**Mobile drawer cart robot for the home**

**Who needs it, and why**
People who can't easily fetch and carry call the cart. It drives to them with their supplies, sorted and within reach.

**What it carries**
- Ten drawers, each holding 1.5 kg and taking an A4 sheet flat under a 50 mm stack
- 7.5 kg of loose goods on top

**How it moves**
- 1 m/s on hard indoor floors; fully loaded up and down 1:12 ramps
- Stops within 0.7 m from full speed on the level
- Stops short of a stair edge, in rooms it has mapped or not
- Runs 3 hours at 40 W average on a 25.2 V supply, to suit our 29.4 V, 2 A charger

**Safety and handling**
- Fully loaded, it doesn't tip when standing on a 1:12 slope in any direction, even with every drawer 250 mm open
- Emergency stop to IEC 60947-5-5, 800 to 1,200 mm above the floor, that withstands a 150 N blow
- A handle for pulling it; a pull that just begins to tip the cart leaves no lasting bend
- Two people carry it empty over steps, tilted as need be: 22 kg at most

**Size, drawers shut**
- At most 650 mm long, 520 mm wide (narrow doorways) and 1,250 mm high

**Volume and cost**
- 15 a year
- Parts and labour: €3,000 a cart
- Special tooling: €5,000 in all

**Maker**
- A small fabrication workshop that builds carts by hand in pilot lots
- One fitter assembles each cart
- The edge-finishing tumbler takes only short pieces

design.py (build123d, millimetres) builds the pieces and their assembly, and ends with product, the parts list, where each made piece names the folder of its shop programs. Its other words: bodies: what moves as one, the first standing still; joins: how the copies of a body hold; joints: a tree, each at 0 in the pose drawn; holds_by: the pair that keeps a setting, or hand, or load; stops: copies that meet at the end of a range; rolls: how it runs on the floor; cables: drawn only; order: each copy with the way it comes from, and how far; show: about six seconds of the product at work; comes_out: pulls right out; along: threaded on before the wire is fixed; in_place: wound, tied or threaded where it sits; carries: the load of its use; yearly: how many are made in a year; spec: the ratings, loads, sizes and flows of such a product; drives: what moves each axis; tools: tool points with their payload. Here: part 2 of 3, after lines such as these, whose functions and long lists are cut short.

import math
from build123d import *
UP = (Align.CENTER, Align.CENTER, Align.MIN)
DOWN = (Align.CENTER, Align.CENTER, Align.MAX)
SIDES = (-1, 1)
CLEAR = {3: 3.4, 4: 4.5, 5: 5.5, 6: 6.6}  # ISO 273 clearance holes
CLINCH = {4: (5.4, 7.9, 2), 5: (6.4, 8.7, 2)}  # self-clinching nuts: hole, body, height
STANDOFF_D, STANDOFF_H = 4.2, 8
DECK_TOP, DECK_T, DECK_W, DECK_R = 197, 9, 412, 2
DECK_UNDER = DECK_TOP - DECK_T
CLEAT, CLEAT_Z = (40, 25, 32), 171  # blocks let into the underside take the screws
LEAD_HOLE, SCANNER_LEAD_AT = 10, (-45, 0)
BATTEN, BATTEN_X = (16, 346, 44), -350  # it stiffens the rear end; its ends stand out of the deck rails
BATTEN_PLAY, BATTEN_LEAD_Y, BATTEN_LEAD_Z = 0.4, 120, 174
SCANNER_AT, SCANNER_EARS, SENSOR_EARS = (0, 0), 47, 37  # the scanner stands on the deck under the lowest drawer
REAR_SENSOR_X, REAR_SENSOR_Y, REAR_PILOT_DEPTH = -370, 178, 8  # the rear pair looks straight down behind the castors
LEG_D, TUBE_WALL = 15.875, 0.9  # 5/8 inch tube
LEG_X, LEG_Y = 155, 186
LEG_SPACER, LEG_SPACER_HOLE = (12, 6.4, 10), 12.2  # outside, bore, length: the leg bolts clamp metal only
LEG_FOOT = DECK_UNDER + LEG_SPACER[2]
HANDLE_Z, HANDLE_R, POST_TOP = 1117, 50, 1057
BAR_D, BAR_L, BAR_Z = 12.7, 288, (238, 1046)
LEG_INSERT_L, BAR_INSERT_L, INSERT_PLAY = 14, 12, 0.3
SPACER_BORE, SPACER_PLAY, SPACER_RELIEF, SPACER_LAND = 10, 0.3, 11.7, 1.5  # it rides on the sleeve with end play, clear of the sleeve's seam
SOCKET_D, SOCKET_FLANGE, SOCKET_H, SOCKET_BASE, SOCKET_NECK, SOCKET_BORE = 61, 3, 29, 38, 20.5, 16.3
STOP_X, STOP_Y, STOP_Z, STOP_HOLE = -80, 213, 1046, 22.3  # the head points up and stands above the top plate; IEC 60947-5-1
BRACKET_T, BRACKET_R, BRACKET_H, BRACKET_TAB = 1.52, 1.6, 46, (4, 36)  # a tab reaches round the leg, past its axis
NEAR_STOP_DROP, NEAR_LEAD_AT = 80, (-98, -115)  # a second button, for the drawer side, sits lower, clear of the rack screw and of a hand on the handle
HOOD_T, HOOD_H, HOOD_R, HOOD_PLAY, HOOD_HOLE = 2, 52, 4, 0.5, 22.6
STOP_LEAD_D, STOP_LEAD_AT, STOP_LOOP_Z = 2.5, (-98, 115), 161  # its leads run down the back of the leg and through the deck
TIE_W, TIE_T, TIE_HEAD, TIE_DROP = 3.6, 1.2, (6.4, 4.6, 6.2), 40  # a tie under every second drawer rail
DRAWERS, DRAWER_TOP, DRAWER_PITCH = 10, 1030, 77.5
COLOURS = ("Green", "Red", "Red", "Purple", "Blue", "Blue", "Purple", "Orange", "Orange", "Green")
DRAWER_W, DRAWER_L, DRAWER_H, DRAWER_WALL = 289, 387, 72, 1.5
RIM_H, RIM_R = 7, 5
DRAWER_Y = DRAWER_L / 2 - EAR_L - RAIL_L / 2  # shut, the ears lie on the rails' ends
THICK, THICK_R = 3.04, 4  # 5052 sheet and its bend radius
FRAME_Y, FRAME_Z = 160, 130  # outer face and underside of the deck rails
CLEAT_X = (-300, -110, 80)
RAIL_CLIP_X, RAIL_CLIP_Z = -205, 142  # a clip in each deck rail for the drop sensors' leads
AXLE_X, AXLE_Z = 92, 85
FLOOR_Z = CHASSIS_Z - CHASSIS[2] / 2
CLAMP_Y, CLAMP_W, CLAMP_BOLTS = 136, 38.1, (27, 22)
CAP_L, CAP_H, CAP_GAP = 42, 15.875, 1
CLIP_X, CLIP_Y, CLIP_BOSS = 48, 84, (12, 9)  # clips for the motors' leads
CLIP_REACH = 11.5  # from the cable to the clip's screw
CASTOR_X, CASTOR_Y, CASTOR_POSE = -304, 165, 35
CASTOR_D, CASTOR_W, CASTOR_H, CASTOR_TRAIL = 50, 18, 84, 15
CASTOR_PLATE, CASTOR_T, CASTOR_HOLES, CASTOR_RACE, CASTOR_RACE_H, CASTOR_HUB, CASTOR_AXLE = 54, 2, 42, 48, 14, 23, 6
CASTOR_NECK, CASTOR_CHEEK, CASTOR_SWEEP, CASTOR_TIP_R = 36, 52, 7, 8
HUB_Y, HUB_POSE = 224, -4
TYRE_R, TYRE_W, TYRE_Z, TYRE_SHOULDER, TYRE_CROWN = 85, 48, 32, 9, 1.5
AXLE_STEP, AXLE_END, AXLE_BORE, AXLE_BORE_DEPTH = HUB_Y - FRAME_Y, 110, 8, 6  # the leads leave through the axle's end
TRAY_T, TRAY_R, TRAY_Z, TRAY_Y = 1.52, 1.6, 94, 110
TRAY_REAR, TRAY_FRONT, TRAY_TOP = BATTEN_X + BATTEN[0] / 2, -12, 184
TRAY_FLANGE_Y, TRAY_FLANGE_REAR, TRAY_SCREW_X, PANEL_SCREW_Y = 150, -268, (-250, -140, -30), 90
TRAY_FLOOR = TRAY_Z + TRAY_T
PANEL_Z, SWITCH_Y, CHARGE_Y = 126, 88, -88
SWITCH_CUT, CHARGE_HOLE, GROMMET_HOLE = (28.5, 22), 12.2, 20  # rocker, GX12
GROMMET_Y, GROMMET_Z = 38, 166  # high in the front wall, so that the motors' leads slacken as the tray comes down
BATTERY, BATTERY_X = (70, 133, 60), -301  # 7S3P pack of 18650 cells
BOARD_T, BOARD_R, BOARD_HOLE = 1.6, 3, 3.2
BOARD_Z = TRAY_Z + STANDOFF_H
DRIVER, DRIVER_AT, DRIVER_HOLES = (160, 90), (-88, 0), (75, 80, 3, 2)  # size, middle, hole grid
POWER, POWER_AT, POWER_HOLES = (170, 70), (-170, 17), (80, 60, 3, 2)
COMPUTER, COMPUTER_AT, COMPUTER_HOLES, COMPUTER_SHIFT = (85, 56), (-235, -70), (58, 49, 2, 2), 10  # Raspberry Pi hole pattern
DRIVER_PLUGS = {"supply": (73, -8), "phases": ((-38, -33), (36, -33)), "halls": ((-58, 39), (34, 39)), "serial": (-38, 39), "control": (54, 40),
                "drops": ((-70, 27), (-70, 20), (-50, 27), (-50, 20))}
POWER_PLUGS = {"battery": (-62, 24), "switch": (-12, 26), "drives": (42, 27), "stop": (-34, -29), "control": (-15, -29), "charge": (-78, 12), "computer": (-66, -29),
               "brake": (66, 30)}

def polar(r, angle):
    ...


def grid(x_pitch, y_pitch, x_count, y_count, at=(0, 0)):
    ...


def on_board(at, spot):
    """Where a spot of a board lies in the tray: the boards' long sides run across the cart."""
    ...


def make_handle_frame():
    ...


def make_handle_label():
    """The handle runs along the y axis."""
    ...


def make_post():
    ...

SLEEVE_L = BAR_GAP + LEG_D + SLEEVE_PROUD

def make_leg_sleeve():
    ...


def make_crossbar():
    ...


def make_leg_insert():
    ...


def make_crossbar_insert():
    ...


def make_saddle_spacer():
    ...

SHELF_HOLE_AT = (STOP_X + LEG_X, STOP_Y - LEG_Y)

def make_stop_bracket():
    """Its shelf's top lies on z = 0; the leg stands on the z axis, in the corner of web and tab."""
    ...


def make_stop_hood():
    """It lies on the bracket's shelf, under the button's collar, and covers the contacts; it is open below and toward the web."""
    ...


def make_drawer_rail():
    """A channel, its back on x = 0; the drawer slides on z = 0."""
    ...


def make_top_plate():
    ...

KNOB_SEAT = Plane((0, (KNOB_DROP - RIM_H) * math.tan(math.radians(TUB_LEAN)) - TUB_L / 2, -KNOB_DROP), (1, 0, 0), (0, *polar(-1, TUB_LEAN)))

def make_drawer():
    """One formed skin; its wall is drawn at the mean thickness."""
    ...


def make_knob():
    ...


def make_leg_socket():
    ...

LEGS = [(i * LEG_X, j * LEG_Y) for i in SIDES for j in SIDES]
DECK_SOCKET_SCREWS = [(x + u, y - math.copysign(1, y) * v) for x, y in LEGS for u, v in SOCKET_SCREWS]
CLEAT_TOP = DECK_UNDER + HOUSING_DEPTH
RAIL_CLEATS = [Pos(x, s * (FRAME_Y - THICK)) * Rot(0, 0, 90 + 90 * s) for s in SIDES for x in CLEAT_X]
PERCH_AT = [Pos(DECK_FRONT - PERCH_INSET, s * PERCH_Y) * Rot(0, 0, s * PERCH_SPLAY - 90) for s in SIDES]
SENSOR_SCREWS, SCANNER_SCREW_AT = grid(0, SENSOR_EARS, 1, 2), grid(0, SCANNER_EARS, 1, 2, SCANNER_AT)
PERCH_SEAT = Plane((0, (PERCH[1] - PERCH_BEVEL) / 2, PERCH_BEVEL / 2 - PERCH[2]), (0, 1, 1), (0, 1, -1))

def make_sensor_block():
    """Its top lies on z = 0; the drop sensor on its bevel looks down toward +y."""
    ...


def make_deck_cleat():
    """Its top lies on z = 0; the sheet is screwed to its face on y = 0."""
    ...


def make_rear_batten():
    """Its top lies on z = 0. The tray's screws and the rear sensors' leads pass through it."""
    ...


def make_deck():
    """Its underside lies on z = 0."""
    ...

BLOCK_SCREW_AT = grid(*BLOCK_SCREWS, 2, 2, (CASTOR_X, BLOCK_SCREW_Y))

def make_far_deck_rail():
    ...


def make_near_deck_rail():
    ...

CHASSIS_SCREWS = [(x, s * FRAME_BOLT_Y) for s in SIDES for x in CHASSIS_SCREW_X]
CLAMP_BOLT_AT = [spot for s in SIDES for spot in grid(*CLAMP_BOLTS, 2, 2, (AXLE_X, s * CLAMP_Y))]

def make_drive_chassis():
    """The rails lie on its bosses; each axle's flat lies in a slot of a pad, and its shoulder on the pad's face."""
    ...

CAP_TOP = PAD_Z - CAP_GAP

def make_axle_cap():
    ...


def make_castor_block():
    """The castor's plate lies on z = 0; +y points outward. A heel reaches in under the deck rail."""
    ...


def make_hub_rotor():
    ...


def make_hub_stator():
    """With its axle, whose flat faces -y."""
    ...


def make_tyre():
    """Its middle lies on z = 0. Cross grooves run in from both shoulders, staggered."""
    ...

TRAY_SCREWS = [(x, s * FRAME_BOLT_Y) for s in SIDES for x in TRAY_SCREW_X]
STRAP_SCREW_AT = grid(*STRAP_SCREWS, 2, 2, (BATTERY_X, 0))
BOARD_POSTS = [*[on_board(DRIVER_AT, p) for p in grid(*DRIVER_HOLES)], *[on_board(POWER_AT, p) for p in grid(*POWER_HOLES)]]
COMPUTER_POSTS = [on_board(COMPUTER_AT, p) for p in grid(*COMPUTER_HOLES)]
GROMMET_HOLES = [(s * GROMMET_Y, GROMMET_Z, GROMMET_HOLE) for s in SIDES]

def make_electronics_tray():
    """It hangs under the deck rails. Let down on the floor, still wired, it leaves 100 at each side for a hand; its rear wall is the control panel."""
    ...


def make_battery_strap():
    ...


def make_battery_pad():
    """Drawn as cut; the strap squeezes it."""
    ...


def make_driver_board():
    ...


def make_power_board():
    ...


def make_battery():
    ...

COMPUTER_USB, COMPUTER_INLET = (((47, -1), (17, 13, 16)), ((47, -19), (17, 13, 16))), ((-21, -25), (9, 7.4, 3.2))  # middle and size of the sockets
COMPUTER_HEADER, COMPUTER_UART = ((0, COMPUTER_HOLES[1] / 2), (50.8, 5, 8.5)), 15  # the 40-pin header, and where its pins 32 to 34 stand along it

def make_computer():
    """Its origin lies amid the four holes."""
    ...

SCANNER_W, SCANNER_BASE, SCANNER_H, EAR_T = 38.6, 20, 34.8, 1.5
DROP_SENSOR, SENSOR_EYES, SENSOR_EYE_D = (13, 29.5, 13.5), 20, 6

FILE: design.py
def make_scanner():
    with BuildPart() as scanner:
        with BuildSketch():
            SlotCenterToCenter(SCANNER_EARS, 8, rotation=90)
            with GridLocations(0, SCANNER_EARS, 1, 2):
                Circle(1.6, mode=Mode.SUBTRACT)
        extrude(amount=EAR_T)
        with BuildSketch():
            RectangleRounded(SCANNER_W, SCANNER_W, 6)
        extrude(amount=SCANNER_BASE)
        Cylinder(SCANNER_W / 2 - 1.6, SCANNER_H, align=UP)
        fillet(scanner.edges().group_by(Axis.Z)[-1], 2)
    return scanner.part


def make_drop_sensor():
    """It looks along z."""
    with BuildPart() as sensor:
        with BuildSketch():
            SlotCenterToCenter(SENSOR_EARS, 7.5, rotation=90)
            with Locations(*SENSOR_SCREWS):
                Circle(1.6, mode=Mode.SUBTRACT)
        extrude(amount=EAR_T)
        Box(*DROP_SENSOR, align=UP)
        with Locations(*[(0, s * SENSOR_EYES / 2, DROP_SENSOR[2]) for s in SIDES]):  # emitter and receiver
            Hole(SENSOR_EYE_D / 2, 1)
    return sensor.part


def make_castor_plate():
    crown = CASTOR_T + CASTOR_RACE_H + CASTOR_T
    with BuildPart() as plate:
        with BuildSketch():
            RectangleRounded(CASTOR_PLATE, CASTOR_PLATE, 5)
            with GridLocations(CASTOR_HOLES, CASTOR_HOLES, 2, 2):
                Circle(CLEAR[5] / 2, mode=Mode.SUBTRACT)
        extrude(amount=-CASTOR_T)
        with Locations((0, 0, -CASTOR_T)):  # upper ball race and king pin
            Cone(CASTOR_NECK / 2 + 2, CASTOR_NECK / 2, 0.45 * CASTOR_RACE_H, align=DOWN)
            Cylinder(4, crown - CASTOR_T + 0.2, align=DOWN)
        with Locations((0, 0, -crown - 0.2)):
            Cone(3.6, 5.8, 1.8, align=DOWN)
    return plate.part


CASTOR_AXLE_AT = (-CASTOR_TRAIL, 0, CASTOR_D / 2 - CASTOR_H)


def make_castor_fork():
    """A round crown, and two cheeks that run down from it in a V."""
    top = -CASTOR_T - CASTOR_RACE_H
    with BuildPart() as fork:
        with BuildSketch(Plane.YZ):
            with Locations((0, top - CASTOR_H)):
                RectangleRounded(CASTOR_HUB + 2 * CASTOR_T, 2 * CASTOR_H, 2 * CASTOR_T)
                RectangleRounded(CASTOR_HUB, 2 * CASTOR_H - 2 * CASTOR_T, CASTOR_T, mode=Mode.SUBTRACT)
        extrude(amount=CASTOR_D, both=True)
        with BuildSketch(Plane.XZ):
            with Locations(CASTOR_AXLE_AT[::2]):
                Circle(CASTOR_TIP_R)
            with Locations((-CASTOR_SWEEP, top)):
                Rectangle(CASTOR_CHEEK, CASTOR_RACE_H, align=(Align.CENTER, Align.MAX))
            make_hull()
        extrude(amount=CASTOR_D, both=True, mode=Mode.INTERSECT)
        with BuildSketch(Plane.XZ):  # the crown, with the lower ball race
            Polygon((0, top), (CASTOR_RACE / 2, top), (CASTOR_RACE / 2, top + CASTOR_T), (CASTOR_RACE / 2 - CASTOR_T, top + CASTOR_RACE_H / 2), (0, top + CASTOR_RACE_H / 2), align=None)
        revolve(axis=Axis.Z)
        with Locations((0, 0, top)):
            Cylinder(4.1, 2 * CASTOR_RACE_H, mode=Mode.SUBTRACT)
        with BuildSketch(Plane.XZ):
            with Locations(CASTOR_AXLE_AT[::2]):
                Circle(CASTOR_AXLE / 2)
        extrude(amount=CASTOR_HUB / 2 + CASTOR_T, both=True)
        for s in SIDES:  # heads of the riveted axle
            with BuildSketch(Plane((-CASTOR_TRAIL, s * (CASTOR_HUB / 2 + CASTOR_T), CASTOR_AXLE_AT[2]), (1, 0, 0), (0, s, 0))):
                Circle(0.85 * CASTOR_AXLE)
            extrude(amount=0.25 * CASTOR_AXLE)
    return fork.part


def make_castor_wheel():
    with BuildPart() as wheel:
        Cylinder(CASTOR_D / 2, CASTOR_W)
        fillet(wheel.edges().filter_by(GeomType.CIRCLE), 0.16 * CASTOR_W)
        with Locations(*[(0, 0, s * CASTOR_W / 2) for s in SIDES]):
            Cylinder(0.33 * CASTOR_D, 0.6 * CASTOR_W, mode=Mode.SUBTRACT)
        Cylinder(CASTOR_AXLE + 1.4, CASTOR_HUB - 0.4)
        Hole(CASTOR_AXLE / 2 + 0.1)
    return wheel.part


# The stop button
STOP_D = 22  # threaded body in the hole
STOP_COLLAR = 29.5  # collar diameter
STOP_COLLAR_H = 11  # collar height
STOP_HEAD = 40  # mushroom head diameter
STOP_HEAD_H = 19  # head height
STOP_RISE = 39  # head's top above the panel, without a key
STOP_TRAVEL = 5  # travel to the latch
STOP_KEY_D = 0  # lock barrel in the head, 0 for twist release
STOP_PANEL = 2  # panel thickness that it is drawn for
STOP_MAX_PANEL = 5  # thickest panel
STOP_NUT = 29  # fixing ring diameter
STOP_NUT_H = 6  # fixing ring height
STOP_DEEP = 47  # depth behind the panel's front, without solder tabs
STOP_BLOCK_W = 10  # width of one contact block
STOP_BLOCK_L = 38  # length of the contact blocks
STOP_BLOCKS = 2  # contact blocks side by side
STOP_SCREW = 5.5  # head of a terminal screw, turned from behind (0: solder tabs)
STOP_TERM_W = 0  # solder tab's width (0: screw terminals)
STOP_TERM_T = 0  # solder tab's thickness
STOP_TERM_L = 0  # solder tab's length


def make_stop_body():
    with BuildPart() as body:
        Cylinder(STOP_COLLAR / 2, STOP_COLLAR_H, align=(Align.CENTER, Align.CENTER, Align.MIN))
        fillet(body.edges().group_by(Axis.Z)[-1], 1.2)
        Cylinder(STOP_D / 2, STOP_MAX_PANEL + STOP_NUT_H + 2, rotation=(180, 0, 0), align=(Align.CENTER, Align.CENTER, Align.MIN))
        with Locations((0, 0, STOP_COLLAR_H)):
            Cylinder(0.41 * STOP_D + 0.15, 2 * STOP_TRAVEL + 2, mode=Mode.SUBTRACT)  # the head's stem slides here
    return body.part


def make_stop_head():
    with BuildPart() as head:
        with Locations((0, 0, STOP_RISE - STOP_HEAD_H / 2)):
            Cylinder(STOP_HEAD / 2, STOP_HEAD_H)
        fillet(head.edges().group_by(Axis.Z)[-1], 0.5 * STOP_HEAD_H)
        fillet(head.edges().group_by(Axis.Z)[0], 1.5)
        with Locations((0, 0, STOP_COLLAR_H - 0.8)):
            Cylinder(0.41 * STOP_D, STOP_RISE - STOP_COLLAR_H - 2, align=(Align.CENTER, Align.CENTER, Align.MIN))
        if STOP_KEY_D:
            with Locations((0, 0, STOP_RISE - 1)):
                Cylinder(STOP_KEY_D / 2, 5, align=(Align.CENTER, Align.CENTER, Align.MIN))
            with Locations((0, 0, STOP_RISE + 4)):
                Box(2, 0.55 * STOP_KEY_D, 6, mode=Mode.SUBTRACT)  # keyway
        else:
            with BuildSketch(Plane.XY.offset(STOP_RISE)):  # arrows that show the way to turn
                for a in (0, 120, 240):
                    SlotArc(CenterArc((0, 0), 0.19 * STOP_HEAD, a, 60), 0.035 * STOP_HEAD)
                    with Locations(Location((0.19 * STOP_HEAD * math.cos(math.radians(a)), 0.19 * STOP_HEAD * math.sin(math.radians(a)), 0), (0, 0, a + 30))):
                        RegularPolygon(0.07 * STOP_HEAD, 3)
            extrude(amount=-0.7, mode=Mode.SUBTRACT)
    return head.part


def make_stop_nut():
    with BuildPart() as nut:
        with Locations((0, 0, -STOP_PANEL - STOP_NUT_H / 2)):
            Cylinder(STOP_NUT / 2, STOP_NUT_H)
            with PolarLocations(STOP_NUT / 2, 12):
                Cylinder(0.05 * STOP_NUT, STOP_NUT_H, mode=Mode.SUBTRACT)
            Cylinder(STOP_D / 2, STOP_NUT_H, mode=Mode.SUBTRACT)
    return nut.part


def make_stop_contacts():
    top = -STOP_MAX_PANEL - STOP_NUT_H - 2
    with BuildPart() as contacts:
        with Locations((0, 0, top - 3)):
            Box(STOP_COLLAR, STOP_COLLAR, 6)  # coupling on the body's end
        fillet(contacts.edges().filter_by(Axis.Z), 2)
        with Locations((0, 0, (top - 6 - STOP_DEEP) / 2)):
            with GridLocations(STOP_BLOCK_W, 0, STOP_BLOCKS, 1):
                Box(STOP_BLOCK_W - 0.3, STOP_BLOCK_L, STOP_DEEP + top - 6)
        if STOP_SCREW:
            with GridLocations(STOP_BLOCK_W, STOP_BLOCK_L, STOP_BLOCKS, 2):
                with Locations((0, 0, 8 - STOP_DEEP)):
                    Box(4.5, 12, 4.5, mode=Mode.SUBTRACT)  # the wire goes in at the block's end
            with GridLocations(STOP_BLOCK_W, STOP_BLOCK_L - 10, STOP_BLOCKS, 2):
                with Locations((0, 0, -STOP_DEEP)):
                    Cylinder(STOP_SCREW / 2 + 0.5, 6, mode=Mode.SUBTRACT)
                with Locations((0, 0, 2.2 - STOP_DEEP)):
                    Cylinder(STOP_SCREW / 2, 2.4)  # terminal screw, sunk
                with Locations((0, 0, 1 - STOP_DEEP)):
                    Box(STOP_SCREW, 1, 1.6, mode=Mode.SUBTRACT)
        else:
            with Locations((0, 0, -STOP_DEEP - STOP_TERM_L / 2)):
                with GridLocations(STOP_BLOCK_W, STOP_BLOCK_L - 1.6 * STOP_TERM_W, STOP_BLOCKS, 2):
                    Box(STOP_TERM_W, STOP_TERM_T, STOP_TERM_L)
    return contacts.part


SWITCH_RIM, SWITCH_DEPTH, SWITCH_TILT, SWITCH_TAB, SWITCH_TABS, SWITCH_POLES = (31, 25, 2.2), 17, 8, (0.8, 6.3, 9), (0, 10), 11


def make_switch_housing():
    with BuildPart() as housing:
        with BuildSketch():
            RectangleRounded(*SWITCH_RIM[:2], 1)
        extrude(amount=SWITCH_RIM[2])
        Box(SWITCH_CUT[0] - 0.3, SWITCH_CUT[1] - 0.3, SWITCH_DEPTH, align=DOWN)
        with BuildSketch(Plane.XZ):  # snap wedges
            end = SWITCH_CUT[0] / 2 - 0.2
            Polygon((end, -0.8), (end + 0.75, -3.4), (end, -11), align=None)
            mirror(about=Plane.YZ)
        extrude(amount=5, both=True)
        with Locations((0, 0, -5.6)):  # well for the rocker
            Box(SWITCH_CUT[0] - 2.3, SWITCH_CUT[1] - 1.7, SWITCH_DEPTH, align=UP, mode=Mode.SUBTRACT)
        with Locations((0, 0, SWITCH_RIM[2] / 2)):
            Cylinder(0.65, SWITCH_CUT[1] - 0.8, rotation=(90, 0, 0), mode=Mode.SUBTRACT)
        with Locations(*[(x, s * SWITCH_POLES / 2, -SWITCH_DEPTH) for x in SWITCH_TABS for s in SIDES]):
            Box(*SWITCH_TAB, align=DOWN)
    return housing.part


def make_switch_rocker():
    """About its pivot."""
    r = SWITCH_CUT[0] / 2 - 1.3
    rise = 1.4 + r * math.tan(math.radians(SWITCH_TILT))
    with BuildPart() as rocker:
        with BuildSketch(Plane.XZ):
            Circle(r)
            Polygon((0, 1.4), (-r, rise), (-r, -2), (r, -2), (r, rise), align=None, mode=Mode.INTERSECT)
        extrude(amount=SWITCH_CUT[1] / 2 - 1, both=True)
        Cylinder(0.6, SWITCH_CUT[1] - 0.9, rotation=(90, 0, 0))
    return rocker.part


CHARGE_D, CHARGE_NECK, CHARGE_CUP, CHARGE_PINS = 12, 9, 5, 5


def make_charge_socket():
    with BuildPart() as socket:
        Cylinder(7.5, 1.5, align=UP)
        Cylinder(CHARGE_D / 2, 7, align=UP)
        Cylinder(CHARGE_D / 2, CHARGE_NECK, align=DOWN)
        with Locations((0, 0, 7)):
            Hole(4.8, 8)
        with Locations(*[(s * CHARGE_PINS / 2, 0, -CHARGE_NECK - CHARGE_CUP) for s in SIDES]):
            Cylinder(0.7, CHARGE_NECK + CHARGE_CUP + 5, align=UP)
    return socket.part


def make_charge_nut():
    with BuildPart() as nut:
        with BuildSketch(Plane.XY.offset(-TRAY_T)):
            RegularPolygon(7.5, 6, major_radius=False)
            Circle(CHARGE_D / 2, mode=Mode.SUBTRACT)
        extrude(amount=-2.5)
    return nut.part


def make_grommet():
    with BuildPart() as grommet:
        with Locations((0, 0, TRAY_T / 2)):
            Cylinder(GROMMET_HOLE / 2 + 2, TRAY_T + 4)
            fillet(grommet.edges().filter_by(GeomType.CIRCLE), 0.8)
        with BuildSketch():
            Circle(GROMMET_HOLE)
            Circle(GROMMET_HOLE / 2, mode=Mode.SUBTRACT)
        extrude(amount=TRAY_T, mode=Mode.SUBTRACT)
        Hole(7.5)
    return grommet.part


CLIP_D, CLIP_T, CLIP_W = 7, 1.2, 10


def make_cable_clip():
    """Drawn closed; the cable runs along y over x = 0."""
    with BuildPart() as clip:
        with BuildSketch(Plane.XZ):
            Rectangle(CLIP_REACH + CLIP_W / 2, 2 * CLIP_T, align=(Align.MIN, Align.MIN))
            with Locations((0, CLIP_D / 2 + CLIP_T)):
                Circle(CLIP_D / 2 + CLIP_T)
                Circle(CLIP_D / 2, mode=Mode.SUBTRACT)
        extrude(amount=CLIP_W / 2, both=True)
        with Locations((CLIP_REACH, 0)):
            Hole(2.2)
    return clip.part


TIED_X, TIED_Y = STOP_LEAD_D / 2 + 0.05, (LEG_D + STOP_LEAD_D) / 2  # the stop button's two leads lie side by side on the leg


def make_cable_tie():
    """Drawn closed round the leg and both leads, its tail cut off."""
    with BuildPart() as tie:
        for grow, mode in ((TIE_T, Mode.ADD), (0, Mode.SUBTRACT)):
            with BuildSketch():
                Circle(LEG_D / 2 + grow)
                with Locations((0, TIED_Y)):
                    SlotCenterToCenter(2 * TIED_X, STOP_LEAD_D + 2 * grow)
                make_hull()
            extrude(amount=TIE_W / 2, both=True, mode=mode)
        with Locations((0, TIED_Y + STOP_LEAD_D / 2)):
            Box(*TIE_HEAD, align=(Align.CENTER, Align.MIN, Align.CENTER))
    return tie.part


def make_leg_spacer():
    with BuildPart() as spacer:
        Cylinder(LEG_SPACER[0] / 2, LEG_SPACER[2], align=UP)
        Hole(LEG_SPACER[1] / 2)
    return spacer.part


def make_post_cap():
    with BuildPart() as cap:
        Cylinder(LEG_D / 2, 2, align=UP)
        fillet(cap.edges().group_by(Axis.Z)[-1], 1.6)
        Cylinder(LEG_D / 2 - TUBE_WALL + 0.02, 5, align=DOWN)
        Cylinder(LEG_D / 2 - TUBE_WALL - 1.5, 5, align=DOWN, mode=Mode.SUBTRACT)
    return cap.part


# ================================================================ Fasteners; the metric screws have a locking patch on their threads

def make_button_screw(d, length):
    """ISO 7380."""
    head, high, key = {4: (7.6, 2.2, 2.5), 5: (9.5, 2.75, 3), 6: (10.5, 3.3, 4)}[d]
    with BuildPart() as screw:
        with BuildSketch(Plane.XZ):
            with BuildLine():
                Polyline((0.45 * d, high), (0, high), (0, -length), (d / 2, -length), (d / 2, 0), (head / 2, 0), (head / 2, 0.15 * high))
                RadiusArc((0.45 * d, high), (head / 2, 0.15 * high), d)
            make_face()
        revolve(axis=Axis.Z)
        with BuildSketch(Plane.XY.offset(high)):
            RegularPolygon(key / 2, 6, major_radius=False)
        extrude(amount=-0.6 * high, mode=Mode.SUBTRACT)
    return screw.part


def make_pan_screw(d, length, point=0):
    """ISO 7045, or with a point ISO 7049."""
    head, high = {2.5: (5, 2.1), 2.9: (5.5, 2.4), 3: (5.6, 2.4), 4: (8, 3.1), 4.2: (8, 3.1)}[d]
    with BuildPart() as screw:
        Cylinder(head / 2, high, align=UP)
        fillet(screw.edges().group_by(Axis.Z)[-1], 0.55 * high)
        Cylinder(d / 2, length - point, align=DOWN)
        if point:
            with Locations((0, 0, -length)):
                Cone(0.4, d / 2, point, align=UP)
        with Locations((0, 0, high)):
            with PolarLocations(0, 2, angular_range=180):
                Box(0.55 * head, 0.12 * head, high, mode=Mode.SUBTRACT)
    return screw.part


def make_wood_screw(d, length, head, point):
    """A countersunk wood screw."""
    with BuildPart() as screw:
        with BuildSketch(Plane.XZ):
            Polygon((0, 0), (0, -length), (0.1, -length), (d / 2, point - length), (d / 2, (d - head) / 2), (head / 2, 0), align=None)
        revolve(axis=Axis.Z)
        with BuildSketch():
            RegularPolygon(0.31 * d, 6, major_radius=False)
        extrude(amount=-0.45 * d, mode=Mode.SUBTRACT)
    return screw.part


def make_hex_screw(d, length):
    """ISO 4017, M5."""
    with BuildPart() as screw:
        with BuildSketch():
            RegularPolygon(4, 6, major_radius=False)
        extrude(amount=3.5)
        Cylinder(d / 2, length, align=DOWN)
    return screw.part


def make_cap_screw(d, length):
    """ISO 4762, M6."""
    with BuildPart() as screw:
        Cylinder(5, d, align=UP)
        chamfer(screw.edges().group_by(Axis.Z)[-1], 0.5)
        Cylinder(d / 2, length, align=DOWN)
        with BuildSketch(Plane.XY.offset(d)):
            RegularPolygon(2.5, 6, major_radius=False)
        extrude(amount=-0.55 * d, mode=Mode.SUBTRACT)
    return screw.part


WASHER = (5.3, 10, 1)  # ISO 7089 M5


def make_washer():
    with BuildPart() as washer:
        Cylinder(WASHER[1] / 2, WASHER[2], align=UP)
        Hole(WASHER[0] / 2)
    return washer.part


def make_clinch_nut(d):
    shank, body, high = CLINCH[d]
    with BuildPart() as nut:
        Cylinder(body / 2, high, align=UP)
        Cylinder(shank / 2, 0.9, align=DOWN)
        Hole(d / 2)
    return nut.part


def make_standoff(d):
    with BuildPart() as standoff:
        Cylinder(STANDOFF_D / 2, STANDOFF_H, align=UP)
        Hole(d / 2)
    return standoff.part


def make_heat_insert(d, length):
    with BuildPart() as insert:
        Cylinder(d / 2 + 0.5, length, align=DOWN)
        Hole(d / 2)
    return insert.part


# ================================================================ Places

FLIP = Rot(180, 0, 0)


def facing(origin, z_dir, x_dir=(1, 0, 0)):
    return Location(Plane(origin, x_dir, z_dir))


def upright(spots, z):
    return [Pos(x, y, z) for x, y in spots]


def hanging(spots, z):
    return [Pos(x, y, z) * FLIP for x, y in spots]


LEVELS = [DRAWER_TOP - k * DRAWER_PITCH for k in range(DRAWERS)]
DRAWER_AT = [Pos(0, DRAWER_Y, z) for z in LEVELS]
RAIL_AT = [Pos(s * (LEG_X - LEG_D / 2), 0, z - RIM_H) * Rot(0, 0, 90 + 90 * s) for s in SIDES for z in LEVELS]
BAR_AT = [(s * LEG_Y, z) for z in BAR_Z for s in SIDES]
BAR_ENDS = [facing((s * BAR_L / 2, y, z), (s, 0, 0), (0, 0, 1)) for y, z in BAR_AT for s in SIDES]
HUBS = [facing((AXLE_X, s * HUB_Y, AXLE_Z), (0, -s, 0), (-s, 0, 0)) for s in SIDES]
ROTORS = [hub * Rot(0, 0, HUB_POSE) for hub in HUBS]
BLOCKS = [Pos(CASTOR_X, s * CASTOR_Y, CASTOR_H) * Rot(0, 0, 90 - 90 * s) for s in SIDES]
FORKS = [Pos(CASTOR_X, s * CASTOR_Y, CASTOR_H) * Rot(0, 0, CASTOR_POSE) for s in SIDES]
CASTOR_WHEELS = [fork * Location(CASTOR_AXLE_AT, (90, 0, 0)) for fork in FORKS]
CASTOR_BOLT_AT = [spot for s in SIDES for spot in grid(CASTOR_HOLES, CASTOR_HOLES, 2, 2, (CASTOR_X, s * CASTOR_Y))]
BLOCK_TOP_AT = [(x, s * y) for s in SIDES for x, y in BLOCK_SCREW_AT]
SWITCH_AT, CHARGE_AT = [facing((TRAY_REAR, y, PANEL_Z), (-1, 0, 0), (0, 0, 1)) for y in (SWITCH_Y, CHARGE_Y)]
GROMMET_AT = [facing((TRAY_FRONT - TRAY_T, y, z), (1, 0, 0), (0, 1, 0)) for y, z, _ in GROMMET_HOLES]
CLIP_AT = [*[facing((CLIP_X, s * CLIP_Y, FLOOR_Z), (0, 0, -1), (0, -s, 0)) for s in SIDES], *[facing((RAIL_CLIP_X, s * (FRAME_Y - THICK), RAIL_CLIP_Z), (0, -s, 0), (0, 0, 1)) for s in SIDES]]
STOP_AT, SHELF_AT = facing((STOP_X, STOP_Y, STOP_Z), (0, 0, 1), (0, -1, 0)), Pos(-LEG_X, LEG_Y, STOP_Z - HOOD_T)
SHELVES = [SHELF_AT, Pos(-LEG_X, -LEG_Y, STOP_Z - HOOD_T - NEAR_STOP_DROP) * Rot(0, 0, 90)]  # the near one lies behind the rack, clear of the drawers
STOPS = [STOP_AT, SHELVES[1] * Pos(*SHELF_HOLE_AT, HOOD_T) * Rot(0, 0, -90)]
TIE_AT = [Pos(-LEG_X, LEG_Y, z - TIE_DROP) for z in LEVELS[1::2]] + [Pos(-LEG_X, -LEG_Y, z - TIE_DROP) for z in LEVELS[3::2]]
PANEL_SCREW_AT = [facing((TRAY_REAR - BATTEN[0], s * PANEL_SCREW_Y, CLEAT_Z), (-1, 0, 0), (0, 0, 1)) for s in SIDES]
DROP_SENSOR_AT = hanging([(REAR_SENSOR_X, s * REAR_SENSOR_Y) for s in SIDES], DECK_UNDER) + [place * Pos(0, 0, CLEAT_TOP) * Location(PERCH_SEAT) for place in PERCH_AT]
ACROSS = Rot(0, 0, 90)


def drawers_in(colour):
    return [place for place, name in zip(DRAWER_AT, COLOURS) if name == colour]


if __name__ == "__main__":
    drawer, knob, drawer_rail, post, crossbar = make_drawer(), make_knob(), make_drawer_rail(), make_post(), make_crossbar()
    leg_insert, crossbar_insert, spacer, socket, post_cap = make_leg_insert(), make_crossbar_insert(), make_saddle_spacer(), make_leg_socket(), make_post_cap()
    axle_cap, block, stator, rotor, tyre = make_axle_cap(), make_castor_block(), make_hub_stator(), make_hub_rotor(), make_tyre()
    castor_plate, castor_fork, castor_wheel = make_castor_plate(), make_castor_fork(), make_castor_wheel()
    drop_sensor, grommet, clip, tie, washer = make_drop_sensor(), make_grommet(), make_cable_clip(), make_cable_tie(), make_washer()
    cleat, sleeve, sensor_block, leg_spacer = make_deck_cleat(), make_leg_sleeve(), make_sensor_block(), make_leg_spacer()
    stop_bracket, stop_hood, stop_body = make_stop_bracket(), make_stop_hood(), make_stop_body()
    stop_head, stop_nut, stop_contacts = make_stop_head(), make_stop_nut(), make_stop_contacts()
    m4x6, m4x10, m5x10, m5x12, m5x25, m5x30, m6x25 = [make_button_screw(*size) for size in ((4, 6), (4, 10), (5, 10), (5, 12), (5, 25), (5, 30), (6, 25))]
    m25x6, m3x6, m4x8, m6x30 = make_pan_screw(2.5, 6), make_pan_screw(3, 6), make_pan_screw(4, 8), make_cap_screw(6, 30)
    sensor_screw, cleat_screw, socket_screw = make_pan_screw(2.9, 9.5, 2.3), make_pan_screw(4.2, 25, 3.4), make_wood_screw(3, 16, 6, 3.6)
    nut4, nut5, standoff3, standoff25 = make_clinch_nut(4), make_clinch_nut(5), make_standoff(3), make_standoff(2.5)
    insert5, castor_screw = make_heat_insert(5, 9.5), make_hex_screw(5, 10)
    assembly = Compound(children=[
        Location((0, 0, DECK_UNDER)) * make_deck(),  # Deck-1
        Location((0, 0, 0)) * make_near_deck_rail(),  # Near deck rail-1
        Location((0, 0, 0)) * make_far_deck_rail(),  # Far deck rail-1
        *[place * Pos(0, 0, CLEAT_TOP) * cleat for place in RAIL_CLEATS],  # Deck cleat
        Location((BATTEN_X, 0, CLEAT_TOP)) * make_rear_batten(),  # Rear batten-1
        *[place * Location((0, -THICK, CLEAT_Z), (90, 0, 0)) * cleat_screw for place in RAIL_CLEATS],  # Deck screw
        *[Location((x, y, DECK_TOP), (0, 0, 180 * (y > 0))) * socket for x, y in LEGS],  # Leg socket
        *[place * socket_screw for place in hanging(DECK_SOCKET_SCREWS, DECK_UNDER)],  # Socket screw
        Location((-LEG_X, 0, LEG_FOOT)) * make_handle_frame(),  # Handle frame-1
        Location((-LEG_X, 0, HANDLE_Z)) * make_handle_label(),  # Handle label-1
        *[Location((LEG_X, s * LEG_Y, LEG_FOOT)) * post for s in SIDES],  # Post
        *[Location((LEG_X, s * LEG_Y, POST_TOP)) * post_cap for s in SIDES],  # Post cap
        *[place * leg_insert for place in upright(LEGS, LEG_FOOT)],  # Leg insert
        *[place * leg_spacer for place in upright(LEGS, DECK_UNDER)],  # Leg spacer
        *[place * m6x25 for place in hanging(LEGS, DECK_UNDER - THICK)],  # Leg bolt
        *[place * drawer_rail for place in RAIL_AT],  # Drawer rail
        *[Location((0, y, z)) * crossbar for y, z in BAR_AT],  # Crossbar
        *[place * FLIP * crossbar_insert for place in BAR_ENDS],  # Crossbar insert
        *[place * Pos(0, 0, SPACER_PLAY) * spacer for place in BAR_ENDS],  # Saddle spacer
        *[place * sleeve for place in BAR_ENDS],  # Leg sleeve
        *[place * Pos(0, 0, SLEEVE_L) * m5x30 for place in BAR_ENDS],  # Rack screw
        Location((0, 0, BAR_Z[1] + BAR_D / 2)) * make_top_plate(),  # Top plate-1
        *[place * drawer for place in drawers_in("Green")],  # Green drawer
        *[place * drawer for place in drawers_in("Red")],  # Red drawer
        *[place * drawer for place in drawers_in("Purple")],  # Purple drawer
        *[place * drawer for place in drawers_in("Blue")],  # Blue drawer
        *[place * drawer for place in drawers_in("Orange")],  # Orange drawer
        *[place * Location(KNOB_SEAT) * knob for place in DRAWER_AT],  # Knob
        *[place * Location(KNOB_SEAT) * Pos(0, 0, -DRAWER_WALL) * FLIP * m4x8 for place in DRAWER_AT],  # Knob screw
        Location((0, 0, 0)) * make_drive_chassis(),  # Drive chassis-1
        *[place * nut5 for place in upright(TRAY_SCREWS, FRAME_Z + THICK) + [spot * Pos(0, 0, -BATTEN[0] - TRAY_T) * FLIP for spot in PANEL_SCREW_AT]],  # Clinch nut M5
        *[place * nut4 for place in [spot * Pos(CLIP_REACH, 0, -THICK) * FLIP for spot in CLIP_AT[2:]] + hanging(STRAP_SCREW_AT, TRAY_Z)],  # Clinch nut M4

        *[place * m5x12 for place in upright(CHASSIS_SCREWS, FRAME_Z + THICK)],  # Chassis screw
        *[place * m5x12 for place in upright(BLOCK_TOP_AT, FRAME_Z + THICK)],  # Block screw
        *[Location((AXLE_X, s * CLAMP_Y, CAP_TOP)) * axle_cap for s in SIDES],  # Axle cap
        *[place * m6x30 for place in hanging(CLAMP_BOLT_AT, CAP_TOP - CAP_H)],  # Axle bolt
        *[place * clip for place in CLIP_AT],  # Cable clip
        *[place * Pos(CLIP_REACH, 0, 2 * CLIP_T) * m4x10 for place in CLIP_AT],  # Clip screw
        *[place * stator for place in HUBS],  # Hub motor stator
        *[place * rotor for place in ROTORS],  # Hub motor rotor
        *[place * Pos(0, 0, TYRE_Z) * tyre for place in ROTORS],  # Tyre
        *[place * block for place in BLOCKS],  # Castor block
        *[place * insert5 for place in upright(BLOCK_TOP_AT, FRAME_Z) + hanging(CASTOR_BOLT_AT, CASTOR_H)],  # Insert M5
        *[place * castor_plate for place in BLOCKS],  # Castor plate
        *[place * castor_fork for place in FORKS],  # Castor fork
        *[place * castor_wheel for place in CASTOR_WHEELS],  # Castor wheel
        *[place * castor_screw for place in hanging(CASTOR_BOLT_AT, CASTOR_H - CASTOR_T)],  # Castor screw
        Location((0, 0, 0)) * make_electronics_tray(),  # Electronics tray-1
        *[place * m5x10 for place in hanging(TRAY_SCREWS, FRAME_Z - TRAY_T)],  # Tray screw
        *[place * washer for place in PANEL_SCREW_AT],  # Panel washer
        *[place * Pos(0, 0, WASHER[2]) * m5x25 for place in PANEL_SCREW_AT],  # Panel screw
        *[place * standoff3 for place in upright(BOARD_POSTS, TRAY_Z)],  # Standoff M3
        *[place * standoff25 for place in upright(COMPUTER_POSTS, TRAY_Z)],  # Computer standoff
        Location((*DRIVER_AT, BOARD_Z)) * ACROSS * make_driver_board(),  # Driver board-1
        Location((*POWER_AT, BOARD_Z)) * ACROSS * make_power_board(),  # Power board-1
        Location((*COMPUTER_AT, BOARD_Z)) * ACROSS * make_computer(),  # Computer-1
        *[place * m3x6 for place in upright(BOARD_POSTS, BOARD_Z + BOARD_T)],  # Board screw
        *[place * m25x6 for place in upright(COMPUTER_POSTS, BOARD_Z + BOARD_T)],  # Computer screw
        Location((BATTERY_X, 0, TRAY_FLOOR)) * make_battery(),  # Battery-1
        Location((BATTERY_X, 0, TRAY_FLOOR + BATTERY[2])) * make_battery_pad(),  # Battery pad-1
        Location((BATTERY_X, 0, TRAY_FLOOR)) * make_battery_strap(),  # Battery strap-1
        *[place * m4x6 for place in upright(STRAP_SCREW_AT, TRAY_FLOOR + TRAY_T)],  # Strap screw
        *[place * grommet for place in GROMMET_AT],  # Grommet
        *[place * stop_bracket for place in SHELVES],  # Stop bracket
        *[place * stop_hood for place in SHELVES],  # Stop hood
        *[place * tie for place in TIE_AT],  # Cable tie
        *[place * stop_body for place in STOPS],  # Emergency stop body
        *[place * stop_head for place in STOPS],  # Emergency stop head
        *[place * Pos(0, 0, STOP_PANEL - HOOD_T - BRACKET_T) * stop_nut for place in STOPS],  # Emergency stop nut
        *[place * stop_contacts for place in STOPS],  # Emergency stop contacts
        SWITCH_AT * make_switch_housing(),  # Main switch housing-1
        SWITCH_AT * Location((0, 0, SWITCH_RIM[2] / 2), (0, -SWITCH_TILT, 0)) * make_switch_rocker(),  # Main switch rocker-1
        CHARGE_AT * make_charge_socket(),  # Charge socket-1
        CHARGE_AT * make_charge_nut(),  # Charge socket nut-1
        Location((*SCANNER_AT, DECK_TOP)) * make_scanner(),  # Laser scanner-1
        *[place * Pos(0, 0, CLEAT_TOP) * sensor_block for place in PERCH_AT],  # Sensor block
        *[place * drop_sensor for place in DROP_SENSOR_AT],  # Drop sensor
        *[place * sensor_screw for place in [seat * Pos(*spot, EAR_T) for seat in DROP_SENSOR_AT for spot in SENSOR_SCREWS] + upright(SCANNER_SCREW_AT, DECK_TOP + EAR_T)],  # Sensor screw
    ])


# ================================================================ Leads

def lead(d, colour, *corners):
    """A lead on the frame that runs straight from corner to corner and rounds each of them."""
    points = [Vector(p) for p in corners]
    ways = [(b - a).normalized() for a, b in zip(points, points[1:])]
    runs = [(b - a).length for a, b in zip(points, points[1:])]
    through = [(points[0], ways[0])]
    for k in range(1, len(points) - 1):
        room = min(runs[k - 1] * (0.9 if k == 1 else 0.48), runs[k] * (0.9 if k == len(runs) - 1 else 0.48))
        back = min(max(3.2 * d * math.tan(math.radians(ways[k - 1].get_angle(ways[k])) / 2), 1), room)
        through += [(points[k] - ways[k - 1] * back, ways[k - 1]), (points[k] + ways[k] * back, ways[k])]
    through.append((points[-1], ways[-1]))
    return {"d": d, "finish": f"{colour} plastic", "through": [["frame", [round(v, 2) for v in p], [round(v, 3) for v in way]] for p, way in through]}


def plug(at, spot, along=0, across=0, high=0):
    """A point over a board's plug."""
    return (*on_board(at, (spot[0] + along, spot[1] + across)), BOARD_Z + BOARD_T + high)


def motor_leads(k):
    """Three phase wires and the Hall lead: out of the axle's end, through the clip, up before the tray and through its grommet, to the driver board."""
    s, lay, leads = SIDES[k], 1.35, []
    for colour, u, v, pin in (("yellow", -1, 1, -1), ("green", 1, 1, 0), ("blue", 1, -1, 1), ("black", -1, -1, None)):
        x, y = u * lay, v * lay
        start = (HUBS[k] * Pos(x, y, AXLE_END - AXLE_BORE_DEPTH)).position
        run_y, run_z, rise_x, in_y, in_z = s * (CLIP_Y + s * x), FLOOR_Z - CLIP_T - CLIP_D / 2 - y, TRAY_FRONT + 11 - y, s * GROMMET_Y + x, GROMMET_Z + y
        under = [(AXLE_X - s * x, run_y, AXLE_Z - y), (CLIP_X + 16, run_y, run_z), (rise_x, run_y, run_z), (rise_x, in_y, in_z)]
        if pin is None:
            top = plug(DRIVER_AT, DRIVER_PLUGS["halls"][k], high=38)
            end = [(TRAY_FRONT - 14, in_y, in_z), top, plug(DRIVER_AT, DRIVER_PLUGS["halls"][k])]
        else:
            before, mouth = [plug(DRIVER_AT, DRIVER_PLUGS["phases"][k], 3.5 * pin, across, 2.6) for across in (-29 + y, 0)]
            end = [(before[0], in_y, in_z), before, mouth]
        leads.append(lead(2.2 if pin is None else 2, colour, start, *under, *end))
    return leads


def jumper(d, colour, start, end, high):
    """From plug to plug in an arch."""
    return lead(d, colour, start, (*start[:2], high), (*end[:2], high), end)


def from_panel(d, colour, start, end):
    """From a tag behind the control panel, along the battery's end, down to a plug."""
    return lead(d, colour, start, (BATTERY_X + BATTERY[0], *start[1:]), (*end[:2], start[2]), end)


POLES = (("red", 1), ("black", -1))
BATTERY_END = lambda s: (BATTERY_X + BATTERY[0] / 2, 5 * s, TRAY_FLOOR + 40)


def usb(k, high):
    """The way into one of the computer's four USB sockets."""
    spot, size = COMPUTER_USB[k]
    return [plug(COMPUTER_AT, spot, size[0] / 2 + out, high=high) for out in (45, 0)]


def down_to(way, z):
    return [(*way[0][:2], z), *way]


def service_loop(k, place, back, z, *way):
    """Through a deck rail's clip, across the tray and back: at least 200 more than the straight way, so that the tray comes down with its plugs in."""
    s, (dy, dz) = SIDES[k], polar(1.95, 72 * place + 90)
    y, out = s * (FRAME_Y - THICK - CLIP_T - CLIP_D / 2 + dy), RAIL_CLIP_X - back * (22 + 4 * place)
    across = -s * (TRAY_Y - 15)
    return [(RAIL_CLIP_X + back * 50, y, RAIL_CLIP_Z + dz), (out, y, RAIL_CLIP_Z + dz), (out, s * TRAY_Y, z), (out, across, z), (way[0][0], across, z), *down_to(way, z)]


def drop_lead(k):
    """The rear leads pass through the batten."""
    s, back, seat = SIDES[k % 2], SIDES[k // 2], DROP_SENSOR_AT[k]
    loop = service_loop(k % 2, 3 + k // 2, back, 174 + 2 * k, plug(DRIVER_AT, DRIVER_PLUGS["drops"][k]))
    if back < 0:
        start = [(seat * Pos(0, s * (DROP_SENSOR[1] / 2 + out), 9)).position for out in (0, 12)]
        return lead(2, "grey", *start, *[(x, s * BATTEN_LEAD_Y, BATTEN_LEAD_Z) for x in (REAR_SENSOR_X, CLEAT_X[0] + CLEAT[0] / 2)], *loop)
    start = [(seat * Pos(-DROP_SENSOR[0] / 2 - out, 0, 4)).position for out in (0, 12)]
    return lead(2, "grey", *start, (start[1].X - 30, *loop[0][1:]), *loop)


def stop_lead(s):
    """A pair from one of the stop button's contacts: down the back of the leg, under the lower crossbar and through the deck, with a service loop across the tray."""
    start, aside = (STOP_AT * Pos(s * STOP_BLOCK_W / 2, 6 - STOP_BLOCK_L / 2, 8 - STOP_DEEP)).position, Vector(s * TIED_X, 0, s * TIED_X / 2)
    x, y, low, z = s * TIED_X - LEG_X, LEG_Y + TIED_Y, DECK_TOP + 10, STOP_LOOP_Z + 5 * s
    down = [(x, start.Y, start.Z), (x, y, LEVELS[1]), *[aside + spot for spot in ((-LEG_X, y, BAR_Z[0]), (SOCKET_D / 2 - LEG_X, y, low), (*STOP_LEAD_AT, low))]]
    end, across = plug(POWER_AT, POWER_PLUGS["stop"], 2.5 * s), 20 - TRAY_Y
    loop = [(down[-1].X, STOP_LEAD_AT[1], z), (down[-1].X, across, z), (end[0] + 2 * s, across, z)]
    return lead(STOP_LEAD_D, "black", start, *down, *loop, *down_to([end], z))


def near_stop_lead(s):
    """A pair from the near stop button: down the inner side of its leg and through the deck. At the plug it is joined in series with the far button's pair."""
    start, aside = (STOPS[1] * Pos(s * STOP_BLOCK_W / 2, 6 - STOP_BLOCK_L / 2, 8 - STOP_DEEP)).position, Vector(s * TIED_X, 0, s * TIED_X / 2)
    y, low, z = TIED_Y - LEG_Y, DECK_TOP + 10, STOP_LOOP_Z - 5 - 5 * s
    down = [(start.X, y, start.Z), (s * TIED_X - LEG_X, y, LEVELS[2] + 5 * s), *[aside + spot for spot in ((-LEG_X, y, BAR_Z[0]), (SOCKET_D / 2 - LEG_X, y, low), (*NEAR_LEAD_AT, low))]]
    end, across = plug(POWER_AT, POWER_PLUGS["stop"], 2.5 * s, 3), TRAY_Y - 20
    loop = [(down[-1].X, NEAR_LEAD_AT[1], z), (down[-1].X, across, z), (end[0], across, z)]
    return lead(STOP_LEAD_D, "black", start, *down, *loop, *down_to([end], z))


def scanner_lead():
    """Through the deck, with a service loop over the boards."""
    x, y, z, way = *SCANNER_LEAD_AT, DECK_UNDER - 30, usb(1, 12)
    return lead(2.5, "grey", (SCANNER_AT[0] - SCANNER_W / 2, y, DECK_TOP + 10), (x, y, DECK_TOP + 10), (x, y, z), (x, 15 - TRAY_Y, z), (way[0][0], 15 - TRAY_Y, z), *down_to(way, z))


def switch_tab(pole, s):
    return TRAY_REAR + SWITCH_DEPTH + SWITCH_TAB[2], SWITCH_Y + pole * SWITCH_POLES / 2, PANEL_Z + SWITCH_TABS[s > 0]


def tray_leads():
    leads = []
    for colour, s in POLES:
        into = plug(POWER_AT, POWER_PLUGS["battery"], 3.6 * s)
        leads += [lead(3, colour, BATTERY_END(s), (into[0], into[1], BATTERY_END(s)[2]), into),
                  jumper(3, colour, plug(POWER_AT, POWER_PLUGS["drives"], 3.6 * s), plug(DRIVER_AT, DRIVER_PLUGS["supply"], across=3.6 * s), 145 + 2 * s),
                  from_panel(1.6, colour, (TRAY_REAR + CHARGE_NECK + CHARGE_CUP, CHARGE_Y, PANEL_Z + s * CHARGE_PINS / 2), plug(POWER_AT, POWER_PLUGS["charge"], across=2 * s)),
                  from_panel(3, "red", switch_tab(-1, s), plug(POWER_AT, POWER_PLUGS["switch"], 2.5 * s)),
                  from_panel(2, "blue", switch_tab(1, s), plug(POWER_AT, POWER_PLUGS["brake"], 4 * s))]
        spot, size = COMPUTER_INLET
        inlet = [plug(COMPUTER_AT, spot, s, -size[1] / 2 - out, size[2] / 2) for out in (35, 0)]
        start = plug(POWER_AT, POWER_PLUGS["computer"], 1.25 * s)
        leads.append(lead(1.6, colour, start, (*start[:2], 136), *down_to(inlet, 136)))
    spot, size = COMPUTER_HEADER
    serial = jumper(2.5, "grey", plug(DRIVER_AT, DRIVER_PLUGS["serial"]), plug(COMPUTER_AT, spot, COMPUTER_UART, high=size[2]), 150)
    return [*leads, serial, jumper(3.5, "grey", plug(POWER_AT, POWER_PLUGS["control"]), plug(DRIVER_AT, DRIVER_PLUGS["control"]), 138)]


# ================================================================ Product

def named(name, count, first=1):
    return [f"{name}-{k}" for k in range(first, first + count)]


def put(copies, way=None, travel=30):
    step = {"put": [copies] if isinstance(copies, str) else copies}
    return {**step, "from": list(way), "travel": travel} if way else step


def group(name, *steps):
    return {"group": name, "steps": list(steps)}


def made(folder, material, finish, *threads, **more):
    return {"folder": folder, "material": material, "finish": finish, **({"threads": list(threads)} if threads else {}), **more}


def bought(name, material, finish, grams, **more):
    return {"bought": name, "material": material, "finish": finish, "grams": grams, **more}


def thread(d, pitch, start, end, male=False):
    return {"male": male, "d": d, "pitch": pitch, "from": list(start), "to": list(end)}


ABOVE, BELOW, AHEAD, BEHIND, NEAR, FAR = (0, 0, 1), (0, 0, -1), (1, 0, 0), (-1, 0, 0), (0, -1, 0), (0, 1, 0)
SIDE_NAMES = ("near", "far")
DECK_BLOCKS = [*named("Deck cleat", len(RAIL_CLEATS)), *named("Sensor block", len(PERCH_AT)), "Rear batten-1"]
DRAWER_NAMES = [f"{colour} drawer-{COLOURS[:k + 1].count(colour)}" for k, colour in enumerate(COLOURS)]
DRAWER_FINISH = {"Green": "#4fae3c", "Red": "#c02428", "Purple": "#5c1d8a", "Blue": "#2a4fb8", "Orange": "#dc6428"}
STEEL, SHEET, BAR, CAST, BLUE = "mild steel S235", "aluminium 5052-H32", "aluminium 6061-T6", "aluminium A356", "#1428b4 plastic"
SLEEVE_STEEL = "structural steel S355"
MOTOR = "6.5 inch brushless hub motor wheel, 24 V 150 W, 4 N m rated, 10 N m peak, three Hall sensors, sealed ball bearings, 16 mm axle with flat, solid tyre 170 x 48"
CASTOR = "swivel castor, top plate 54 x 54, four M5 on 42 x 42, 84 high, 50 x 18 rubber wheel, 35 kg"
STOP = "emergency stop button 22 mm, 40 mm head, twist release, 2 NC"
SWITCH = "rectangular rocker switch 31 x 25, cut-out 28.5 x 22, 2-pole, 20 A"
CHARGE = "circular connector GX12, panel socket, 2 pins, 5 A"


def castor_steps(k):
    return group(f"{SIDE_NAMES[k - 1]} castor", put(f"Castor block-{k}"), put(named("Insert M5", 4, 4 * k - 3), ABOVE, 35), put(named("Insert M5", 4, 4 * k + 5), BELOW, 15),
                 put([f"Castor plate-{k}", f"Castor fork-{k}", f"Castor wheel-{k}"], BELOW),
                 *[{"put": [screw], "path": [[0, 0, -10.2], [x, y, 0]]} for screw, (x, y) in zip(named("Castor screw", 4, 4 * k - 3), grid(CASTOR_PLATE, CASTOR_PLATE, 2, 2))])


def crossbar_steps(k):
    return group(f"crossbar {k}", put(f"Crossbar-{k}"), put(f"Crossbar insert-{2 * k - 1}", BEHIND, 15), put(f"Crossbar insert-{2 * k}", AHEAD, 15))


def sensor_steps(name, screws, seat):
    out = tuple(round(v, 4) for v in Plane(seat).z_dir)
    return put(name, out), put(screws, out, 25)


def drawer_steps(k):
    out = tuple(round(v, 4) for v in KNOB_SEAT.z_dir)
    return group(f"drawer {k}", put(DRAWER_NAMES[k - 1]), put(f"Knob-{k}", out), put(f"Knob screw-{k}", tuple(-v for v in out), 15))


product = {
    "name": "Mobile drawer cart robot",
    "yearly": 15,  # pilot lots of a hand-built cart; its only special tools are a forming cavity, a sand pattern and a cluster punch
    "pieces": {
        "Deck": made("deck", "plywood", "maple"),  # varnished birch
        "Deck cleat": made("deck_cleat", "beech", "beech"),
        "Rear batten": made("rear_batten", "beech", "beech"),
        "Sensor block": made("sensor_block", "beech", "beech"),
        "Near deck rail": made("near_deck_rail", SHEET, "black paint"),
        "Far deck rail": made("far_deck_rail", SHEET, "black paint"),
        "Leg socket": made("leg_socket", "PETG", BLUE),
        "Handle frame": made("handle_frame", STEEL, "chrome"),
        "Post": made("post", STEEL, "chrome"),
        "Leg insert": made("leg_insert", STEEL, "chrome", thread(6, 1, (0, 0, 0), (0, 0, LEG_INSERT_L))),
        "Leg sleeve": made("leg_sleeve", SLEEVE_STEEL, "chrome"),
        "Drawer rail": made("drawer_rail", "steel DC01", "chrome"),
        "Crossbar": made("crossbar", STEEL, "chrome"),
        "Crossbar insert": made("crossbar_insert", STEEL, "chrome", thread(5, 0.8, (0, 0, 0), (0, 0, BAR_INSERT_L))),
        "Saddle spacer": made("saddle_spacer", "PETG", "black plastic"),
        "Stop bracket": made("stop_bracket", STEEL, "chrome"),
        "Stop hood": made("stop_hood", "PETG", "yellow plastic"),
        "Top plate": made("top_plate", "steel DC01", "chrome"),
        **{f"{colour} drawer": made("drawer", "PP", f"{shade} plastic") for colour, shade in DRAWER_FINISH.items()},  # tinted and slightly translucent
        "Knob": made("knob", "free-cutting steel 11SMnPb30", "chrome"),
        "Drive chassis": made("drive_chassis", CAST, "light grey paint"),
        "Axle cap": made("axle_cap", BAR, "aluminium"),
        "Castor block": made("castor_block", "PETG", BLUE),
        "Electronics tray": made("electronics_tray", SHEET, "aluminium"),
        "Battery strap": made("battery_strap", SHEET, "aluminium"),
        "Battery pad": made("battery_pad", "foam", "black foam"),
        "Driver board": made("driver_board", "FR4", "blue"),
        "Power board": made("power_board", "FR4", "green"),
        "Hub motor stator": bought(MOTOR, "steel", "blackened steel", 1250),
        "Hub motor rotor": bought(MOTOR, "aluminium", "aluminium", 1050),
        "Tyre": bought(MOTOR, "rubber", "black rubber", 500),
        "Leg spacer": bought("aluminium round spacer M6 x 10, plain, outside 12", "aluminium", "aluminium", 2.2),
        "Castor plate": bought(CASTOR, "zinc steel", "zinc steel", 72),
        "Castor fork": bought(CASTOR, "zinc steel", "zinc steel", 135),
        "Castor wheel": bought(CASTOR, "rubber", "black rubber", 33),
        "Battery": bought("lithium-ion battery pack 7S3P, 25.2 V 6.6 Ah, 166 Wh, with protection board, thermistor and XT60 lead", "lithium-ion cells", "#2a6ac8 plastic", 1050),
        "Computer": bought("single-board computer Raspberry Pi 4 with Wi-Fi, 5 V 5 W", "FR4", "green", 46),
        "Laser scanner": bought("2D laser scanner LD19, 360 degrees, 12 m, 5 V 0.9 W, with its USB lead (CP2102 serial converter in the plug)", "PC", "black plastic", 47),
        "Drop sensor": bought("infrared distance sensor GP2Y0A41SK, 4 to 30 cm, 5 V 0.06 W", "ABS", "black plastic", 3.6),
        "Emergency stop body": bought(STOP, "pa6", "yellow plastic", 14, threads=[thread(STOP_D, 1.5, (0, 0, -STOP_MAX_PANEL - STOP_NUT_H - 2), (0, 0, -0.5), True)]),
        "Emergency stop head": bought(STOP, "pa6", "red plastic", 14),
        "Emergency stop nut": bought(STOP, "pa6", "grey plastic", 4, threads=[thread(STOP_D, 1.5, (0, 0, -STOP_PANEL - STOP_NUT_H), (0, 0, -STOP_PANEL))]),
        "Emergency stop contacts": bought(STOP, "pa6", "grey plastic", 28),
        "Main switch housing": bought(SWITCH, "pa66", "black plastic", 10),
        "Main switch rocker": bought(SWITCH, "pa66", "black plastic", 3.6),
        "Charge socket": bought(CHARGE, "zinc", "nickel", 6, threads=[thread(CHARGE_D, 1, (0, 0, -CHARGE_NECK), (0, 0, 0), True)]),
        "Charge socket nut": bought(CHARGE, "brass", "nickel", 1.5, threads=[thread(CHARGE_D, 1, (0, 0, -TRAY_T - 2.5), (0, 0, -TRAY_T))]),
        "Grommet": bought("rubber grommet for a 20 mm hole, 20 x 15, 1.5 mm panel", "rubber", "black rubber", 2, flexible=True),
        "Cable clip": bought("nylon P-clip 7 mm, 10 wide, M4, black", "pa6", "black plastic", 0.7, flexible=True),
        "Cable tie": bought("cable tie 3.6 x 140, nylon, 180 N", "pa66", "black plastic", 0.7, flexible=True),
        "Handle label": bought("laminated polyester label 160 x 15, flexible, self-adhesive, black on yellow: do not lean on the handle", "PETG", "yellow plastic", 0.6, flexible=True),
        "Post cap": bought("tube end plug for tube dia. 16 x 0.9, short shank, chrome-plated", "ABS", "chrome", 0.7),
        **{name: {"bought": size} for size, names in {
            "ISO7380 M4x6": ("Strap screw",), "ISO7380 M4x10": ("Clip screw",), "ISO7380 M5x10": ("Tray screw",), "ISO7380 M5x12": ("Chassis screw", "Block screw"), "ISO4017 M5x10": ("Castor screw",),
            "ISO7380 M5x25": ("Panel screw",), "ISO7089 M5": ("Panel washer",), "ISO7380 M5x30": ("Rack screw",), "ISO7380 M6x25": ("Leg bolt",), "ISO4762 M6x30": ("Axle bolt",),
            "ISO7045 M4x8": ("Knob screw",), "ISO7045 M3x6": ("Board screw",), "ISO7045 M2.5x6": ("Computer screw",),
            "TAPPING 2.9x9.5": ("Sensor screw",), "TAPPING 4.2x25": ("Deck screw",), "WOOD 3x16": ("Socket screw",),
            "CLINCH M4": ("Clinch nut M4",), "CLINCH M5": ("Clinch nut M5",), "STANDOFF M3x8": ("Standoff M3",), "STANDOFF M2.5x8": ("Computer standoff",),
            "INSERT M5x9.5": ("Insert M5",)}.items() for name in names},
    },
    "bodies": {
        "frame": ["Deck-1"],
        **{f"{side} wheel": [f"Hub motor rotor-{k}", f"Tyre-{k}"] for k, side in enumerate(SIDE_NAMES, 1)},
        **{f"{side} castor {part}": [f"Castor {part}-{k}"] for k, side in enumerate(SIDE_NAMES, 1) for part in ("fork", "wheel")},
        **{f"drawer {k}": [name, f"Knob-{k}", f"Knob screw-{k}"] for k, name in enumerate(DRAWER_NAMES, 1)},
        "stop button": ["Emergency stop head-1"],
        "near stop button": ["Emergency stop head-2"],
        "rocker": ["Main switch rocker-1"],
    },
    "joins": [
        # The drawer rails are resistance-welded to the legs; the stop brackets are TIG-welded on their legs, inserts and sleeves in the tubes; chrome comes after.
        # The jig sets how far the sleeves stand out; each has a seam at both walls. The inserts' seams stay at their rims, dressed flush. The rack screws are tightened to 5 N m.
        *[[bracket, "Handle frame-1", "weld"] for bracket in named("Stop bracket", 2)],
        ["Handle label-1", "Handle frame-1", "glue"],
        *[[rail, "Handle frame-1", "weld"] for rail in named("Drawer rail", DRAWERS)],
        *[[rail, post, "weld"] for rail in named("Drawer rail", DRAWERS, DRAWERS + 1) for post in named("Post", 2)],
        *[[insert, leg, "weld"] for insert, leg in zip(named("Leg insert", 4), ["Handle frame-1"] * 2 + named("Post", 2))],
        *[[f"Crossbar insert-{k + 1}", f"Crossbar-{k // 2 + 1}", "weld"] for k in range(8)],
        *[[f"Leg sleeve-{k + 1}", f"Post-{k // 2 % 2 + 1}" if k % 2 else "Handle frame-1", "weld"] for k in range(8)],
        *[[block, "Deck-1", "glue"] for block in DECK_BLOCKS],
        *[[f"Hub motor stator-{k}", f"Axle cap-{k}", "clamp"] for k in (1, 2)],  # four bolts, tightened crosswise to 4 N m and no more, draw the axle's flat into its slot, across a gap of 1
        *[["Top plate-1", bar, "snap"] for bar in named("Crossbar", 2, 3)],
        *[[f"Post cap-{k}", f"Post-{k}", "press"] for k in (1, 2)],
        *[[nut, sheet, "press"] for nut, sheet in zip(named("Clinch nut M5", 8), ["Near deck rail-1"] * 3 + ["Far deck rail-1"] * 3 + ["Electronics tray-1"] * 2)],
        *[[nut, sheet, "press"] for nut, sheet in zip(named("Clinch nut M4", 6), ["Near deck rail-1", "Far deck rail-1"] + ["Electronics tray-1"] * 4)],
        *[[post, "Electronics tray-1", "press"] for post in named("Standoff M3", len(BOARD_POSTS)) + named("Computer standoff", 4)],
        *[[f"Insert M5-{k + 1}", f"Castor block-{k // 4 % 2 + 1}", "press"] for k in range(16)],  # melted in with a hot tip
        *[[part, "Electronics tray-1", "snap"] for part in named("Grommet", 2) + ["Main switch housing-1"]],
        ["Battery pad-1", "Battery strap-1", "glue"],
        *[[tie, "Handle frame-1", "tie"] for tie in named("Cable tie", len(TIE_AT))],
    ],
